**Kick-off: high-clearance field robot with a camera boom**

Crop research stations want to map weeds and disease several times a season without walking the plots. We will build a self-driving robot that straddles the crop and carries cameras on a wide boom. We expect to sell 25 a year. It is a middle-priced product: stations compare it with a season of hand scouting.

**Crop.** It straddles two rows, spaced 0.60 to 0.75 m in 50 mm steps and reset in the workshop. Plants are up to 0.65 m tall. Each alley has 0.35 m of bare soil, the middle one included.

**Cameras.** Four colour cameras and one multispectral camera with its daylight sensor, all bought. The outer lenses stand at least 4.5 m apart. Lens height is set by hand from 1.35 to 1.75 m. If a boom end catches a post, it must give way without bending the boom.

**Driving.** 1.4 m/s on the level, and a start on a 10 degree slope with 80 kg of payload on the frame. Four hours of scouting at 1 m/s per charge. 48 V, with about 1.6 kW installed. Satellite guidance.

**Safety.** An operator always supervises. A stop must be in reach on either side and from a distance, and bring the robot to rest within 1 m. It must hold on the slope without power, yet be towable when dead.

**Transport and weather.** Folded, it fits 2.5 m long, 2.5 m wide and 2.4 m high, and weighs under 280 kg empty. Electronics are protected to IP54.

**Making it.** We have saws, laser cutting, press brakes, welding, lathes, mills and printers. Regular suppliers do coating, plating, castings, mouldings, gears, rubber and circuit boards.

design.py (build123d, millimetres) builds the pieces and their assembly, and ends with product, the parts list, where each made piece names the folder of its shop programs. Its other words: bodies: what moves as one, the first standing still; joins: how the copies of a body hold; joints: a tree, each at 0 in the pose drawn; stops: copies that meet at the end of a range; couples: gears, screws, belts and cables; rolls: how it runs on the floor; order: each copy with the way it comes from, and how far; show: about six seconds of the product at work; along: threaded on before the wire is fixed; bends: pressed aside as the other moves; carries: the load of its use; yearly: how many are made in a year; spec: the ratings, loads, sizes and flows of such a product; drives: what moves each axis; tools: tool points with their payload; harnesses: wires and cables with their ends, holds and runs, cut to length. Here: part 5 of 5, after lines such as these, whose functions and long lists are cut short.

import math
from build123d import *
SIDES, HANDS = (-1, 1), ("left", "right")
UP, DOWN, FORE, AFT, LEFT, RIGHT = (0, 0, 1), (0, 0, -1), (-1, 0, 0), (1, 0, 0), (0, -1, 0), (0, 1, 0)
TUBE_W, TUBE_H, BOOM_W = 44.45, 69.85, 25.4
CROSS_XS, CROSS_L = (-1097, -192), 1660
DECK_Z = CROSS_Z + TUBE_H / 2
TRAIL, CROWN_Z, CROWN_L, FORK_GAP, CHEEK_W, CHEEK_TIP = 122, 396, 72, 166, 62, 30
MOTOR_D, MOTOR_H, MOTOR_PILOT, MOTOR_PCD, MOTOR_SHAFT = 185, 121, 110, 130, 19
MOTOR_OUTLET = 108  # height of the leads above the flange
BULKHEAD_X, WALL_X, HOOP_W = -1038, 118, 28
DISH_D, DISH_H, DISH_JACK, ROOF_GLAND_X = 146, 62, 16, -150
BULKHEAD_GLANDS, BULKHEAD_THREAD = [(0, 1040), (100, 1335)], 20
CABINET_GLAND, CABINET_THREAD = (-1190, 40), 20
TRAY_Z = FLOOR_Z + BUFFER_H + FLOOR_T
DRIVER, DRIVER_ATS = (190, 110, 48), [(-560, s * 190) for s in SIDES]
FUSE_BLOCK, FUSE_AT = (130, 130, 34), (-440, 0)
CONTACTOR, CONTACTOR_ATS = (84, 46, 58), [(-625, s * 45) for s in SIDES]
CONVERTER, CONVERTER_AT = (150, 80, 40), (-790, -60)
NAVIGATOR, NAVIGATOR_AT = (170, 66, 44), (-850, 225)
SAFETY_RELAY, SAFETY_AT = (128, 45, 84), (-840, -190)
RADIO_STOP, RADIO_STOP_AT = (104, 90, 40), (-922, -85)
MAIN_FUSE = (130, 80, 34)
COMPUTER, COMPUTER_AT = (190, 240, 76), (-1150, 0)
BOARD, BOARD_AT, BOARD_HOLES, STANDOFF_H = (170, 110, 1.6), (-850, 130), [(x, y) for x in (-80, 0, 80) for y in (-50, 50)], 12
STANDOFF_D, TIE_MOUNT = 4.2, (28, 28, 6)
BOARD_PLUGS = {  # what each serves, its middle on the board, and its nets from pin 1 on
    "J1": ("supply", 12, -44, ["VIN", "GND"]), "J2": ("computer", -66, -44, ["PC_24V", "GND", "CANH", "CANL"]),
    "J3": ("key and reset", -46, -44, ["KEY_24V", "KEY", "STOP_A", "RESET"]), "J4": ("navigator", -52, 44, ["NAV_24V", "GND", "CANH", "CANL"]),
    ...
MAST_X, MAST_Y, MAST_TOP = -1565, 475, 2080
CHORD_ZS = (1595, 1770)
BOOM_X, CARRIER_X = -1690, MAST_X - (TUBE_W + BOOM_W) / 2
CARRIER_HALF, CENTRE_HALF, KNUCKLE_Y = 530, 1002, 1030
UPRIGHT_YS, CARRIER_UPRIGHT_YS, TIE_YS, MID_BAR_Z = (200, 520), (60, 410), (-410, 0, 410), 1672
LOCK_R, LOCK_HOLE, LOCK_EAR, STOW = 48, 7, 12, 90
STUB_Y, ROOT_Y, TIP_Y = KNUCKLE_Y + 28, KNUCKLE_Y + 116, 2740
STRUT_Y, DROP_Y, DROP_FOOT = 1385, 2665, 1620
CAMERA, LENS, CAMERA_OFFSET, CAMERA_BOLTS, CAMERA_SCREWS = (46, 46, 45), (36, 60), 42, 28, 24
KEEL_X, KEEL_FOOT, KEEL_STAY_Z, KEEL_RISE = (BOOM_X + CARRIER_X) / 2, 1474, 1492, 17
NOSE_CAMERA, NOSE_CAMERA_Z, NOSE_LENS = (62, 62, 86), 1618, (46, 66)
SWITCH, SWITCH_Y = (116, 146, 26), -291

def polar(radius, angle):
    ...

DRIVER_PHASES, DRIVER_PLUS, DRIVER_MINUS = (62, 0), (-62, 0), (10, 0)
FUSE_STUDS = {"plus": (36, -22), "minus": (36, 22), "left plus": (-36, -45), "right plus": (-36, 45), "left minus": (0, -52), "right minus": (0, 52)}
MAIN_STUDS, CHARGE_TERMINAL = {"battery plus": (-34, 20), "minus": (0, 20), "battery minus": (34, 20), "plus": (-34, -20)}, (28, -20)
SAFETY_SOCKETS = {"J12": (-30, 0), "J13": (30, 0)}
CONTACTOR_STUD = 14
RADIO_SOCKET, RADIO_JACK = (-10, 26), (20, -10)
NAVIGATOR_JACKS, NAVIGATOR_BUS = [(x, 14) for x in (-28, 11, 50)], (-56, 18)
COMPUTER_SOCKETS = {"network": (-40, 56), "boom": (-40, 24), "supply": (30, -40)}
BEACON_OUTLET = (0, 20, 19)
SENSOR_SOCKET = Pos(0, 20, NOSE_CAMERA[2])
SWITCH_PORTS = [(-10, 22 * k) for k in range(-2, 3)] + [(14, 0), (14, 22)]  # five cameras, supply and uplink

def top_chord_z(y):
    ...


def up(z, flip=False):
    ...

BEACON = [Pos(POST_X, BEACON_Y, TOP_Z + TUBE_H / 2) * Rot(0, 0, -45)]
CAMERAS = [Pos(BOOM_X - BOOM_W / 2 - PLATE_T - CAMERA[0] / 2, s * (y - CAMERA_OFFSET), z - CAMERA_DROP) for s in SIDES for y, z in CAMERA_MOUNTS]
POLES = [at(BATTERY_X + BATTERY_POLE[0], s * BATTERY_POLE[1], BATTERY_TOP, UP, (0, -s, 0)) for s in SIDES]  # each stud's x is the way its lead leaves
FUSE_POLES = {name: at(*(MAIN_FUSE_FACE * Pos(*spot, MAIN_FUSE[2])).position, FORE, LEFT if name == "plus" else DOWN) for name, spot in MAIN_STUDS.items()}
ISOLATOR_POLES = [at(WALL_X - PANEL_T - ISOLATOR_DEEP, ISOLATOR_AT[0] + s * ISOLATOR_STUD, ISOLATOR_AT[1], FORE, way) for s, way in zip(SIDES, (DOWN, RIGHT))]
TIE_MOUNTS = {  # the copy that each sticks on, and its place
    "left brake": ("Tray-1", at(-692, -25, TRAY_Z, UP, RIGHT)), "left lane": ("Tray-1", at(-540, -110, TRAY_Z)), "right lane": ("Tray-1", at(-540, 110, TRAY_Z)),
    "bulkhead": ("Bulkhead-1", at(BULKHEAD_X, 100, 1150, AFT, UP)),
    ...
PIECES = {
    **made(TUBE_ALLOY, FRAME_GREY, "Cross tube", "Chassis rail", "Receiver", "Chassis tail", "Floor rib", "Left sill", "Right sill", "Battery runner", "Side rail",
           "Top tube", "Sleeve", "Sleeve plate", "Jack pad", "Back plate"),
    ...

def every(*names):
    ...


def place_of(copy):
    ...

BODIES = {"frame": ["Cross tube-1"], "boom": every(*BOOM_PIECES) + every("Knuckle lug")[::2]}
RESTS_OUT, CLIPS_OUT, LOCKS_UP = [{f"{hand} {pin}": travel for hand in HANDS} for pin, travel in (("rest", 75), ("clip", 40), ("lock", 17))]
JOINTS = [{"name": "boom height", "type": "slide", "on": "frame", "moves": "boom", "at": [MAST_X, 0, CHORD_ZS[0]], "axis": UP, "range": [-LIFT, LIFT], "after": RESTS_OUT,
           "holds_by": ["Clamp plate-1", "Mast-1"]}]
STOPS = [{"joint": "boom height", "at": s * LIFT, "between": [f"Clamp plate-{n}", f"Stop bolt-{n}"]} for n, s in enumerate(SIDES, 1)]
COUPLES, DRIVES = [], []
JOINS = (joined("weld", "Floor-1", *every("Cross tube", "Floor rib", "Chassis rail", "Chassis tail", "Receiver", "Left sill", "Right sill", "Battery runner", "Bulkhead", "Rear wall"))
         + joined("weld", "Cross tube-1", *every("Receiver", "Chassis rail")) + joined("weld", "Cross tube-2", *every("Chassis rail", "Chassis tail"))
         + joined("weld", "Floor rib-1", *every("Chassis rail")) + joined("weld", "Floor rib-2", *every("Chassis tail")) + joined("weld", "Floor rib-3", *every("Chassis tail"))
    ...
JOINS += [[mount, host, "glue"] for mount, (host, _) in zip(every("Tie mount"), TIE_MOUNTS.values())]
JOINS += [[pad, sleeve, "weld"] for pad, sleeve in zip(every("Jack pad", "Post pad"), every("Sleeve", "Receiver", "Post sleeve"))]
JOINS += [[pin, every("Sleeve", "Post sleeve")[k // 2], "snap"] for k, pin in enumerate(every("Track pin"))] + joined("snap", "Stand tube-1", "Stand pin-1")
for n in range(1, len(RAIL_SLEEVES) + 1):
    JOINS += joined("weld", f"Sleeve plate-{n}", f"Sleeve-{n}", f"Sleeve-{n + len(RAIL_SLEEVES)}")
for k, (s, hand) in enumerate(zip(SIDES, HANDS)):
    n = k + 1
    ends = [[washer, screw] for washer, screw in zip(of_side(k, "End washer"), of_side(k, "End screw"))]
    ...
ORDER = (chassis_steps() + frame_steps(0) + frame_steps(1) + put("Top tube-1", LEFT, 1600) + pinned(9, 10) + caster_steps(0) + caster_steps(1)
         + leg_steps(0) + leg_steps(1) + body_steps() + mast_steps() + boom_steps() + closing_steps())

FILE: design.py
# Wiring
#
# 48 V, 40 A and 70 A at the peak, in 35 mm2: battery (100 A BMS) - 80 A main fuse - isolator - fuse block. From there 40 A and 10 mm2 to each contactor and driver, 10 A to the converter.
#     Every stud of battery, main fuse and isolator has a boot. The charge socket lies behind 20 A on the battery's side of the isolator.
# 24 V, 6 A: converter - J1 and the 7.5 A fuse of the control board. Behind it 4 A for the computer (J2, which passes it on to the boom's PoE switch),
#     and 2 A each for navigator and radio stop (J4, J15), beacon and sounders (J9 to J11), the key circuit (J3), and either side's SAFE rail.
# The safety relay is powered through the key (J3), the charge socket's contact (J14) and the switches of both brake levers (J7, J8),
#     so the robot cannot drive on the lead or with a brake let off by hand.
# It watches the radio stop (J15) and both stop buttons (J9, J10), in series on two tested channels (J12). It closes when reset is pressed and let go,
#     if the mirror contacts of both contactors show them open. Its contacts (J13) make the SAFE rails, 24 V and 1 A each. These feed the contactor coils
#     and the drivers' safe-torque-off inputs (J5, J6) and lift the spring brakes (J7, J8), so a stop cuts each drive twice over and brakes both wheels.
#     Each brake coil discharges into a 26 V clamp, and is dead within 40 ms, or 0.06 m at full speed.
# Each motor's lead passes a gland in the hood, and ends in three plugs: phases of 18 A (33 A peak) and encoder on the driver, brake and lever switch beside it.
# CAN links drivers, navigator, radio stop, computer and board.
# The hood's own wiring stays on it. It unplugs at the hatch, as the motors' leads do; their glands' nuts are reached through the rear opening.
# The five cameras hang on the PoE switch, the daylight sensor on the nose camera, the radio aerial on the radio stop, and the other three antennas on the navigator.

FREE_LENGTHS = {  # of each harness, from hold to hold in the order of its runs
    "Battery lead": [255], "Battery return": [255], "Isolator lead": [133], "Main plus": [385, 365], "Main minus": [315, 365], "Charge lead": [265],
    "Charge interlock": [320, 455, 270, 355], "Safety inputs": [425], "Safety contacts": [425], "Converter feed": [330], "Board feed": [200],
    "Navigator cable": [175], "Radio stop": [295], "Left drive control": [270, 160, 105], "Right drive control": [195, 160, 105], "Left brake": [210, 220, 55], "Right brake": [295, 55],
    **{f"{hand.title()} {name}": lengths for hand in HANDS
       for name, lengths in (("contactor feed", [120]), ("driver plus", [195]), ("driver minus", [175]), ("motor", [150, 250, 190, 320, 505, 265, 100]))},
    "Hood": [73, 73, 375, 94, 300, 455, 195, 63, 270, 175, 230, 230], "Cabinet": [67, 70, 220, 44, 140, 275, 300], "Radio aerial lead": [490],
    "Data aerial lead": [535], "Roof antenna lead": [150, 375, 655], "Top tube": [240, 315, 73, 260, 245, 88, 190, 270, 160, 160, 365],
    "Boom feed": [115, 100, 275, 170, 1150, 235, 255], "Left wing": [95, 105, 255, 256, 480, 230, 400, 342, 312, 312, 302, 235, 410],
    "Right wing": [105, 95, 215, 302, 322, 256, 480, 230, 400, 342, 312, 312, 302, 235, 410], "Nose camera cable": [230, 345], "Daylight sensor lead": [160],
}
HARNESSES = []
COAX, NETWORK = {"kind": "coax RG174", "d": 2.8}, {"kind": "black Cat5e outdoor cable", "d": 5.6, "amps": 0.3}
ON_HOOD, AT_HATCH = "@hood", {"after": "Hood screw-1"}


def harness(name, ends, runs, holds=(), wires=(), cables=(), after="Tray nut-1"):
    """Runs are lists of ends, holds and points, or (list, cover); the free lengths are put in between."""
    lengths, laid = iter(FREE_LENGTHS.get(name, ())), []
    for run in runs:
        stations, more = (run, {}) if isinstance(run, list) else run
        via = [item for station in stations[:-1] for item in ([station, next(lengths, 0)] if isinstance(station, str) else [list(station)])]
        laid.append({"via": via + stations[-1:], **more})
    HARNESSES.append({"name": name, "after": after, "ends": ends, "holds": dict(holds), "runs": laid, "wires": list(wires), "cables": list(cables)})


def end(copy, by, spot, out, **more):
    """An end at a spot in the copy's own coordinates."""
    return {"on": copy, "by": by, "at": list((place_of(copy) * Pos(spot)).position), "out": list(out), **more}


def lug(copy, spot, height, out):
    return end(copy, "ring M6", (*spot, height + 3), out, row=UP)


def board_plug(reference, **more):
    return {"board": "Control board-1", "ref": reference, "keyed": "coding pins", "fitted_in_place": True, **more}  # screw plugs, wired after threading


def tie(copy, spot, along):
    return {"tie": copy, "at": list(spot), "along": list(along)}


def mounted(name, bundle):
    place = TIE_MOUNTS[name][1]
    return tie(f"Tie mount-{list(TIE_MOUNTS).index(name) + 1}", (place * up(TIE_MOUNT[2] + bundle / 2)).position, place.x_axis.direction)


def gland(copy):
    place = place_of(copy)
    return {"by": copy, "at": list((place * up(9)).position), "along": list(place.z_axis.direction)}


def breakout(spot, along):
    return {"at": list(spot), "along": list(along)}


def cable(kind, start, finish, *cores, first=1):
    """Cores (net, colour, amps) take the pins from first on at the start, and from 1 on at the finish."""
    return {"kind": kind, "from": start, "to": finish, "cores": [[net, str(first + k), str(1 + k), colour, amps] for k, (net, colour, amps) in enumerate(cores)]}


def jumper(name, net, start, finish, wire, amps, *way):
    """One wire from lug to lug, by way of points and tie mounts."""
    harness(name, {"a": start, "b": finish}, [["a", *way, "b"]], {mount: mounted(mount, 10.1) for mount in way if mount in TIE_MOUNTS}, [[net, "a.1", "b.1", wire, amps]])


def bus_cable(start, finish, plug, amps):
    return cable("4x0.75 twisted pair cable", start, finish, *zip(BOARD_PLUGS[plug][3], ("red", "black", "yellow", "green"), (amps, amps, 0.05, 0.05)))


def control_cable(start, finish, nets, amps=0.1):
    return cable(f"{len(nets)}x0.75 cable", start, finish, *[(net, colour, amps) for net, colour in zip(nets, ("brown", "white", "blue", "black", "grey", "pink", "violet"))])


def booted_lug(copy, pole):
    return {"on": copy, "by": "ring M8", "at": list((pole * up(3)).position), "out": list(pole.x_axis.direction), "row": list(pole.z_axis.direction)}


def main_lug(name):
    return booted_lug("Main fuse-1", FUSE_POLES[name])


jumper("Battery lead", "BAT+", booted_lug("Battery-1", POLES[0]), main_lug("battery plus"), "35 mm2 flex red", 40, (50, -110, 1112), (74, -42, 1180))
jumper("Battery return", "0V", booted_lug("Battery-1", POLES[1]), main_lug("battery minus"), "35 mm2 flex black", 40, (50, 110, 1112), (74, 42, 1180))
jumper("Isolator lead", "FUSED+", main_lug("plus"), booted_lug("Isolator-1", ISOLATOR_POLES[1]), "35 mm2 flex red", 40)
jumper("Main plus", "+48V", booted_lug("Isolator-1", ISOLATOR_POLES[0]), lug("Fuse block-1", FUSE_STUDS["plus"], FUSE_BLOCK[2], AFT), "35 mm2 flex red", 40,
       (55, -205, 1200), (-5, -110, 1145), (-70, -48, 1120), "plus", (-225, -35, 1095), (-270, -25, 1000), (-330, -22, 918))
jumper("Main minus", "0V", main_lug("minus"), lug("Fuse block-1", FUSE_STUDS["minus"], FUSE_BLOCK[2], AFT), "35 mm2 flex black", 40,
       (65, 2, 1180), (0, 12, 1130), "minus", (-225, 20, 1095), (-270, 22, 1000), (-330, 22, 918))
harness("Charge lead", {"socket": end("Charge socket-1", "screw", (0, 7, -30), FORE, pitch=8, row=RIGHT), "fuses": end("Main fuse-1", "ferrule", (*CHARGE_TERMINAL, MAIN_FUSE[2] + 8), FORE, pitch=8, row=RIGHT)},
        [(["socket", (25, 175, 1285), (5, 115, 1288), (22, 52, 1293), "fuses"], {"cover": "braid"})],
        wires=[["CHARGE", "socket.1", "fuses.1", "4 mm2 red", 15], ["0V", "socket.2", "fuses.2", "4 mm2 black", 15]])
harness("Charge interlock", {"socket": end("Charge socket-1", "screw", (0, -9, -30), FORE, pitch=5, row=RIGHT), "board": board_plug("J14")},
        [["socket", (25, 198, 1235), (-20, 175, 1160), (-85, 153, 1120), "charge", (-215, 152, 1085), (-235, 185, 950), (-275, 275, 868), "floor 1", "floor 2", (-690, 275, 885), (-720, 200, 960), (-750, 138, 965), "board"]],
        {name: mounted(name, 5.6) for name in ("charge", "floor 1", "floor 2")}, cables=[control_cable("board", "socket", BOARD_PLUGS["J14"][3])])
for plug, amps in (("J12", 0.1), ("J13", 1)):
    title, x, _, nets = BOARD_PLUGS[plug]
    harness(title.capitalize(), {"board": board_plug(plug), "relay": end("Safety relay-1", f"pluggable 5.08 {len(nets)}", (*SAFETY_SOCKETS[plug], SAFETY_RELAY[2] + 4), UP, row=RIGHT)},
            [["board", (BOARD_AT[0] + x, 50, 1000), (BOARD_AT[0] + x, -60, 1050), (SAFETY_AT[0] + SAFETY_SOCKETS[plug][0], -160, 1030), "relay"]], cables=[control_cable("board", "relay", nets, amps)])
harness("Converter feed", {"fuses": end("Fuse block-1", "ferrule", (-36, 0, FUSE_BLOCK[2] + 8), UP, pitch=6, row=RIGHT), "in": end("Converter-1", "ferrule", (44, 0, CONVERTER[2] + 8), UP, pitch=6, row=RIGHT)},
        [(["fuses", (-520, 0, 955), (-700, -35, 960), "in"], {"cover": "twisted"})], wires=[["AUX", "fuses.1", "in.1", "1.5 mm2 red", 3.5], ["0V", "fuses.2", "in.2", "1.5 mm2 black", 3.5]])
harness("Board feed", {"out": end("Converter-1", "ferrule", (-44, 0, CONVERTER[2] + 8), UP, pitch=6, row=RIGHT), "board": board_plug("J1")},
        [(["out", (-834, -25, 955), (-838, 55, 945), "board"], {"cover": "twisted"})], wires=[["VIN", "out.1", "board.1", "1.5 mm2 red", 6], ["GND", "out.2", "board.2", "1.5 mm2 black", 6]])
harness("Navigator cable", {"board": board_plug("J4"), "unit": end("Navigator-1", "Micro-Fit 2x2", (*NAVIGATOR_BUS, NAVIGATOR[2] + 4), UP, keyed="label")},
        [["board", (-902, 180, 950), (-904, 210, 980), (-906, 238, 960), "unit"]], cables=[bus_cable("board", "unit", "J4", 0.4)])
harness("Radio stop", {"board": board_plug("J15"), "unit": end("Radio stop-1", "pluggable 5.08 8", (*RADIO_SOCKET, RADIO_STOP[2] + 4), UP, row=AFT)},
        [(["board", (-925, 125, 945), (-950, 80, 965), (-945, -30, 975), "unit"], {"cover": "twisted"})],
        wires=[[net, f"board.{n}", f"unit.{n}", f"0.5 mm2 {colour}", 0.13]
               for n, (net, colour) in enumerate(zip(BOARD_PLUGS["J15"][3], ("red", "black", "yellow", "green", "brown", "white", "blue", "grey")), 1)])

for k, (s, hand) in enumerate(zip(SIDES, HANDS)):
    side, out, inward = hand.title(), (0, s, 0), (0, -s, 0)
    driver, contactor, motor = f"Motor driver-{k + 1}", f"Contactor-{k + 1}", f"Motor case-{k + 1}"
    jumper(f"{side} contactor feed", f"{side} fused", lug("Fuse block-1", FUSE_STUDS[f"{hand} plus"], FUSE_BLOCK[2], FORE), lug(contactor, (CONTACTOR_STUD, 0), CONTACTOR[2], AFT), "10 mm2 flex red", 18)
    jumper(f"{side} driver plus", f"{side} switched", lug(contactor, (-CONTACTOR_STUD, 0), CONTACTOR[2], FORE), lug(driver, DRIVER_PLUS, DRIVER[2], FORE), "10 mm2 flex red", 18, (-685, s * 115, 926))
    jumper(f"{side} driver minus", "0V", lug("Fuse block-1", FUSE_STUDS[f"{hand} minus"], FUSE_BLOCK[2], out), lug(driver, DRIVER_MINUS, DRIVER[2], inward), "10 mm2 flex black", 18, (-495, s * 110, 918))
    harness(f"{side} drive control",
            {"board": board_plug(f"J{5 + k}"), "bus": end(driver, "Micro-Fit 2x2", (-28, -s * 24, DRIVER[2] + 4), UP), "coil": end(contactor, "lead", (0, s * 17, CONTACTOR[2]), UP, pitch=3, row=AFT)},
            [(["board", (-760, 115 + s * 55, 965), "fork"], {"cover": "braid"}), (["fork", (-610, s * 150, 975), "bus"], {"cover": "twisted"}), ["fork", (-640, s * 72, 968), "coil"]],
            {"fork": breakout((-685, s * 95, 985), AFT)},
            [[net, f"board.{n + 1}", f"bus.{n + 1}" if n < 4 else f"coil.{n - 3}", f"0.5 mm2 {colour}", 0.13]
             for n, (net, colour) in enumerate(zip(BOARD_PLUGS[f"J{5 + k}"][3], ("yellow", "green", "black", "orange", "orange", "grey", "white", "violet")))])
    brake = list(zip(BOARD_PLUGS[f"J{7 + k}"][3], ("orange", "grey", "brown", "white"), (0.85, 0.85, 0.1, 0.1)))  # the coil, and the lever's switch
    signals = [(net, colour, 0.1) for net, colour in zip(("+5V", "ENC 0V", "A", "B", "Z", "HALL U", "HALL V", "HALL W"), ("red", "blue", "white", "brown", "pink", "yellow", "green", "grey"))]
    coupling = {"by": "Deutsch 4", "at": [-460, s * 110, TRAY_Z + 10]}
    harness(f"{side} brake", {"board": board_plug(f"J{7 + k}"), "coupling": {**coupling, "out": FORE, "mates": f"{side} motor.brake"}},
            [["board", *([(-745, 150, 935), (-690, 118, 890)] if k else [(-745, 85, 935), (-698, 30, 888), "tray", (-670, -95, 880)]), "lane", "coupling"]],
            {"lane": mounted(f"{hand} lane", 5.7), **({} if k else {"tray": mounted("left brake", 5.7)})}, cables=[cable("4x0.5 cable", "board", "coupling", *brake)])
    # The braid is open, so it holds no water; the leads are potted in the motor, and each has its own hole in the gland's seal. The loop takes up a change of track.
    harness(f"{side} motor",
            {"phases": end(driver, "Powerpole 3", (*DRIVER_PHASES, DRIVER[2] + 10), UP, row=RIGHT, fitted_in_place=True),
             "encoder": end(driver, "Micro-Fit 2x4", (-28, s * 24, DRIVER[2] + 4), UP, fitted_in_place=True),
             "brake": {**coupling, "out": AFT, "mates": f"{side} brake.coupling", "fitted_in_place": True}, "motor": end(motor, "lead", (-MOTOR_D / 2 - 2, 0, MOTOR_OUTLET), FORE)},
            [["phases", (-470, s * 192, 985), "fork"], ["encoder", (-550, s * 214, 985), (-460, s * 215, 990), "fork"], ["brake", (-405, s * 135, 905), (-415, s * 185, 965), "fork"],
             (["fork", (-290, s * 215, 1065), (-225, s * 265, 1092), "gland"], {"cover": "ties"}),
             (["gland", (-208, s * 445, 1050), (-226, s * 447, 940), (CROSS_XS[1], s * 490, DECK_Z + 16), (-140, s * 535, 868), "leg", (-118, s * 580, 1090), "top"], {"cover": "braid"}), ["top", (-60, s * 650, 1165), "motor"]],
            {"fork": breakout((-385, s * 200, 1005), (0.8, 0, 0.6)), "gland": gland(f"Motor gland-{k + 1}"), "leg": mounted(f"{hand} leg", 15), "top": breakout((-100, s * 620, 1165), (0.6, s * 0.7, 0.4))},
            [[phase, f"phases.{n}", f"motor.{12 + n}", f"AWG10 flex {colour}", 18] for n, (phase, colour) in enumerate(zip("UVW", ("yellow", "green", "blue")), 1)],
            [cable("8x0.14 screened cable", "encoder", "motor", *signals), cable("4x0.5 cable", "motor", "brake", *brake, first=9)], AT_HATCH["after"])


harness("Hood",
        {"left": board_plug("J9", **AT_HATCH), "right": board_plug("J10", **AT_HATCH),
         **{f"{hand} stop": end(f"Stop base-{k + 1}", "ferrule", (0, 0, 6), (0, -s, 0), pitch=5, row=AFT) for k, (s, hand) in enumerate(zip(SIDES, HANDS))},
         **{f"{hand} sounder": end(f"Sounder-{k + 1}", "ferrule", (0, 0, -28), (0, -s, 0), pitch=5, row=AFT) for k, (s, hand) in enumerate(zip(SIDES, HANDS))}},
        [["left", "board"], ["right", "board"], (["board", (-800, 185, 1020), (-720, 260, 1005), (-665, 335, 995), "right wall", "right fork", (-640, 320, 1310), "right roof", "left roof", (-640, -310, 1345), "left wall", "left fork"], {"cover": "braid"}),
         ["right fork", (-610, 270, 1200), (-570, 275, 1145), "right stop"], ["right fork", (-600, 295, 1240), "right sounder"],
         ["left fork", (-605, -270, 1140), "left stop"], ["left fork", (-620, -300, 1165), (-585, -270, 1200), (-565, -290, 1245), "left sounder"]],
        {"board": breakout((-850, 178, 965), UP), **{name: mounted(name, 13 if name == "right wall" else 10) for name in ("right wall", "right roof", "left roof", "left wall")},
         "right fork": breakout((-640, 335, 1150), UP), "left fork": breakout((-640, -340, 1210), DOWN)},
        [[net, f"{hand}.{5 + n}", f"{hand} sounder.{1 + n}", f"0.75 mm2 {colour}", 0.1] for hand in HANDS for n, (net, colour) in enumerate((("WARN_24V", "red"), ("SOUNDERS", "grey")))],
        [control_cable(hand, f"{hand} stop", BOARD_PLUGS[plug][3][:4]) for hand, plug in zip(HANDS, ("J9", "J10"))], ON_HOOD)
harness("Cabinet",
        {"bus": board_plug("J2"), "switches": board_plug("J3"), "computer": end("Computer-1", "Micro-Fit 2x2", (*COMPUTER_SOCKETS["supply"], COMPUTER[2] + 4), UP),
         "key": end("Key switch-1", "ferrule", (0, 0, -36), AFT, pitch=6, row=RIGHT), "reset": end("Reset button-1", "ferrule", (0, 0, -36), AFT, pitch=6, row=RIGHT)},
        [["bus", "board"], ["switches", "board"], (["board", (-915, 40, 1025), (-975, 3, 1040), "gland", "inside"], {"cover": "braid"}), ["inside", (-1120, -25, 1000), "computer"],
         (["inside", (-1140, -90, 1070), (-1175, -175, 1105), "key"], {"cover": "twisted"}), (["inside", (-1140, 70, 1030), (-1150, 130, 980), (-1195, 95, 962), "reset"], {"cover": "twisted"})],
        {"board": breakout((-906, 84, 962), UP), "gland": gland("Bulkhead gland-1"), "inside": breakout((BULKHEAD_X - 35, *BULKHEAD_GLANDS[0]), FORE)},
        [[net, f"switches.{n + 1}", f"key.{n + 1}" if n < 2 else f"reset.{n - 1}", f"0.75 mm2 {colour}", 0.1] for n, (net, colour) in enumerate(zip(BOARD_PLUGS["J3"][3], ("red", "brown", "white", "grey")))],
        [bus_cable("bus", "computer", "J2", 3)], "Cabinet screw-1")


def navigator_jack(n, **more):
    return end("Navigator-1", "SMA", (*NAVIGATOR_JACKS[n], NAVIGATOR[2] + 8), UP, keyed="coloured sleeves", **more)


for aerial, jack in (("Radio aerial", end("Radio stop-1", "SMA", (*RADIO_JACK, RADIO_STOP[2] + 8), UP, keyed="coloured sleeves", **AT_HATCH)), ("Data aerial", navigator_jack(1, **AT_HATCH))):
    harness(f"{aerial} lead", {"aerial": end(f"{aerial}-1", "lead", (0, 0, -16), DOWN), "jack": jack}, [["aerial", "jack"]], cables=[{**COAX, "from": "aerial", "to": "jack"}], after=ON_HOOD)
harness("Roof antenna lead", {"antenna": end("Satellite antenna-1", "SMA", (32, 0, DISH_JACK), FORE, fitted_in_place=True), "jack": navigator_jack(2, **AT_HATCH)},
        [["antenna", (-90, 0, 1420), (-128, 0, 1442), "gland", (-175, 5, 1345), (-320, 90, 1370), "roof", (-600, 170, 1290), (-785, 240, 1080), "jack"]],
        {"gland": gland("Roof gland-1"), "roof": mounted("roof", 3)}, cables=[{**COAX, "from": "antenna", "to": "jack"}], after=ON_HOOD)
harness("Top tube",
        {"board": board_plug("J11"), "jack": navigator_jack(0), "beacon": end("Beacon base-1", "lead", BEACON_OUTLET, BEACON[0].y_axis.direction), "antenna": end("Satellite antenna-2", "SMA", (32, 0, DISH_JACK), AFT)},
        [["board", (-960, 150, 980), "low"], ["jack", (-900, 235, 1010), (-990, 160, 1010), "low"],
         (["low", "bulkhead", (-970, 100, 1270), (-980, 100, 1328), "gland", "visor", "high"], {"cover": "sleeve"}), ["high", (-1385, 60, 1400), (-1375, 15, 1450), "antenna"],
         ["high", (-1400, 30, 1400), "t1", "t2", "t3", (-1418, -665, 1428), (-1418, -740, 1444), "beacon"]],
        {"low": breakout((-1022, 100, 1080), UP), "bulkhead": mounted("bulkhead", 8), "gland": gland("Bulkhead gland-2"), "visor": mounted("visor", 8), "high": breakout((-1345, 105, 1374), FORE),
         **{f"t{n}": mounted(f"top tube {n}", 5.6) for n in (1, 2, 3)}},
        cables=[cable("2x0.75 cable", "board", "beacon", ("WARN_24V", "red", 0.35), ("BEACON", "black", 0.35)), {**COAX, "from": "antenna", "to": "jack"}], after="Beacon screw-1")


def switch_port(n, by="M12 8"):
    return end("Network switch-1", by, (*SWITCH_PORTS[n], SWITCH[2] + 6), UP, keyed="M12 coding; the network ports are all alike")


# The loop that hangs in front of the cabinet takes up the boom's travel.
harness("Boom feed",
        {"supply": end("Computer-1", "Micro-Fit 2", (*COMPUTER_SOCKETS["boom"], COMPUTER[2] + 4), UP, fitted_in_place=True),
         "network": end("Computer-1", "RJ45", (*COMPUTER_SOCKETS["network"], COMPUTER[2] + 4), UP, fitted_in_place=True),
         "power": switch_port(5, "M12 4"), "uplink": switch_port(6)},
        [["supply", "cabinet"], ["network", "cabinet"],
         (["cabinet", "gland", (-1210, 40, 1362), "visor", (-1370, 30, 1320), (-1385, -10, 1190), (-1440, -30, 1125), (-1500, -10, 1200), (-1515, -70, 1380), (-1535, -260, 1490), (-1572, -395, 1550), "carrier"], {"cover": "braid"}),
         ["carrier", (-1580, -390, 1715), (-1596, -345, 1742), (-1620, -305, 1735), "power"], ["carrier", (-1578, -385, 1712), (-1590, -325, 1742), (-1618, -284, 1735), "uplink"]],
        {"cabinet": breakout((*CABINET_GLAND, 1040), UP), "gland": gland("Cabinet gland-1"), "visor": mounted("boom", 11),
         "carrier": tie("Boom upright-6", (CARRIER_X + BOOM_W / 2 + 7, -CARRIER_UPRIGHT_YS[1], 1660), UP)},
        cables=[cable("2x0.75 cable", "supply", "power", ("+24V", "red", 1.3), ("GND", "black", 1.3)), {**NETWORK, "from": "network", "to": "uplink"}], after="Switch nut-1")


def camera_coil(s, camera, start, hold, finish):
    """The run of the spare turn that is tied to the upright over a wing camera."""
    y, z = abs(camera.Y) - 20, camera.Z + CAMERA[2] + 100
    turn = [(BOOM_FACE - 1 - 1.5 * n, s * (y + polar(62, angle)[0]), z + polar(62, angle)[1]) for n, angle in enumerate((75, -45, -90, -135, -180, -225))]
    return [start, turn[0], hold, *turn[1:], (camera.X + 4, s * (y - 8), z + 48), (camera.X, s * (y + 17), z + 15), finish]


BOOM_FACE = BOOM_X - BOOM_W / 2 - 3  # the middle of a cable that is tied to the boom's front
for k, (s, hand) in enumerate(zip(SIDES, HANDS)):
    out, inner, outer, fork_y = (0, s, 0), CAMERAS[2 * k].position, CAMERAS[2 * k + 1].position, SWITCH_Y + s * 68
    centre_ties = {f"c{n}": tie("Top chord-1", (BOOM_X, y, CHORD_ZS[1] + BOOM_W / 2 + 6), out) for n, y in enumerate((-40, 260, 580) if k else (-580,))}
    centre_ties["last"] = tie("Top chord-1", (BOOM_FACE - 3, s * 820, CHORD_ZS[1]), out)
    wing_ties = {f"w{n}": tie(f"Wing chord-{k + 1}", (BOOM_FACE - 3 * (n == 0), s * y, top_chord_z(y)), out) for n, y in enumerate((1220, 1560, 1870, 2180, 2480))}
    harness(f"{hand.title()} wing",
            {"a": switch_port(3 * k), "b": switch_port(3 * k + 1), **{name: end(f"Wing camera-{2 * k + n}", "M12 8", (0, 0, CAMERA[2] + 6), UP, keyed="length") for n, name in enumerate(("inner", "outer"), 1)}},
            [["a", "fork"], ["b", "fork"], (["fork", (BOOM_X + 15, fork_y + s * 80, 1805), *centre_ties, (BOOM_X - 30, s * KNUCKLE_Y, 1675), "w0"], {"cover": "ties"}),
             camera_coil(s, inner, "w0", "strut", "inner"), list(wing_ties), camera_coil(s, outer, "w4", "drop", "outer")],
            {"fork": breakout((KEEL_X + SWITCH_PORTS[0][0], fork_y, 1765), (0, s * 0.6, 0.8)), **centre_ties, **wing_ties,
             "strut": tie(f"Wing strut-{k + 1}", (BOOM_FACE, s * STRUT_Y, 1732), DOWN), "drop": tie(f"Wing drop-{k + 1}", (BOOM_FACE, s * DROP_Y, 1752), DOWN)},
            cables=[{**NETWORK, "from": "a", "to": "inner"}, {**NETWORK, "from": "b", "to": "outer"}], after="Switch nut-1")
harness("Nose camera cable", {"port": switch_port(2), "camera": end("Nose camera-1", "M12 8", (0, 0, NOSE_CAMERA[2] + 6), UP)},
        [["port", (-1672, -275, 1730), (-1715, -220, 1755), "chord", (-1760, -60, 1770), (-1860, -35, 1795), (-1920, -10, 1800), "camera"]],
        {"chord": tie("Top chord-1", (BOOM_FACE, -140, CHORD_ZS[1]), RIGHT)}, cables=[{**NETWORK, "from": "port", "to": "camera"}], after="Switch nut-1")
harness("Daylight sensor lead", {"sensor": end("Daylight sensor-1", "lead", (0, 9, 16), RIGHT), "camera": end("Nose camera-1", "M8 4", (SENSOR_SOCKET * up(6)).position, UP)},
        [["sensor", (-1875, 45, 1750), (-1910, 40, 1780), "camera"]], cables=[{"kind": "sensor cable", "d": 3.5, "from": "sensor", "to": "camera", "amps": 0.05}], after="Switch nut-1")

product = {
    "name": "High-clearance field robot with weed-scouting camera boom",
    "yearly": 25,
    "pieces": PIECES,
    "bodies": BODIES,
    "joins": JOINS,
    "joints": JOINTS,
    "stops": STOPS,
    "bends": [list(pair) for pair in zip(every("Lock clip"), every("Shear pin"))],
    "couples": COUPLES,
    "drives": DRIVES,
    "rolls": {"along": FORE, "wheels": [[f"{hand} {joint}", f"{tyre}-{n}"] for joint, tyre in (("wheel", "Drive tyre"), ("caster", "Caster tyre")) for n, hand in enumerate(HANDS, 1)]},
    "tools": [{"on": "Floor-1", "at": [sum(CROSS_XS) / 2, 0, DECK_Z], "payload_kg": 80}],
    "carries": [{"on": every("Chassis rail"), "newtons": 800}],
    "harnesses": HARNESSES,
    "order": ORDER,
    "show": [{"move": RESTS_OUT, "seconds": 0.2},
             {"move": {"boom height": -200}, "seconds": 0.7},
             {"light": True, "seconds": 0.2},
             {"move": {"roll": 1500}, "seconds": 1.8},
             {"move": {"roll": 1500 - 2 * TRAIL, "left swivel": 180, "right swivel": -180, "boom height": 150, **CLIPS_OUT}, "seconds": 1},
             {"move": {"roll": 0, "boom height": 0, **LOCKS_UP}, "seconds": 1.4},
             {"move": {"left fold": STOW, "right fold": STOW, **dict.fromkeys(RESTS_OUT, 0)}, "seconds": 1.2},
             {"move": dict.fromkeys(LOCKS_UP, 0), "seconds": 0.2},
             {"move": dict.fromkeys(CLIPS_OUT, 0), "seconds": 0.2}],
    "spec": {"grams": 220000,
             "size": [None, 2 * TIP_Y, MAST_TOP], "volts": 48, "watts": 1600, "ip": 54},  # of the lapped hood; battery, motors and cameras are IP65 or better
}
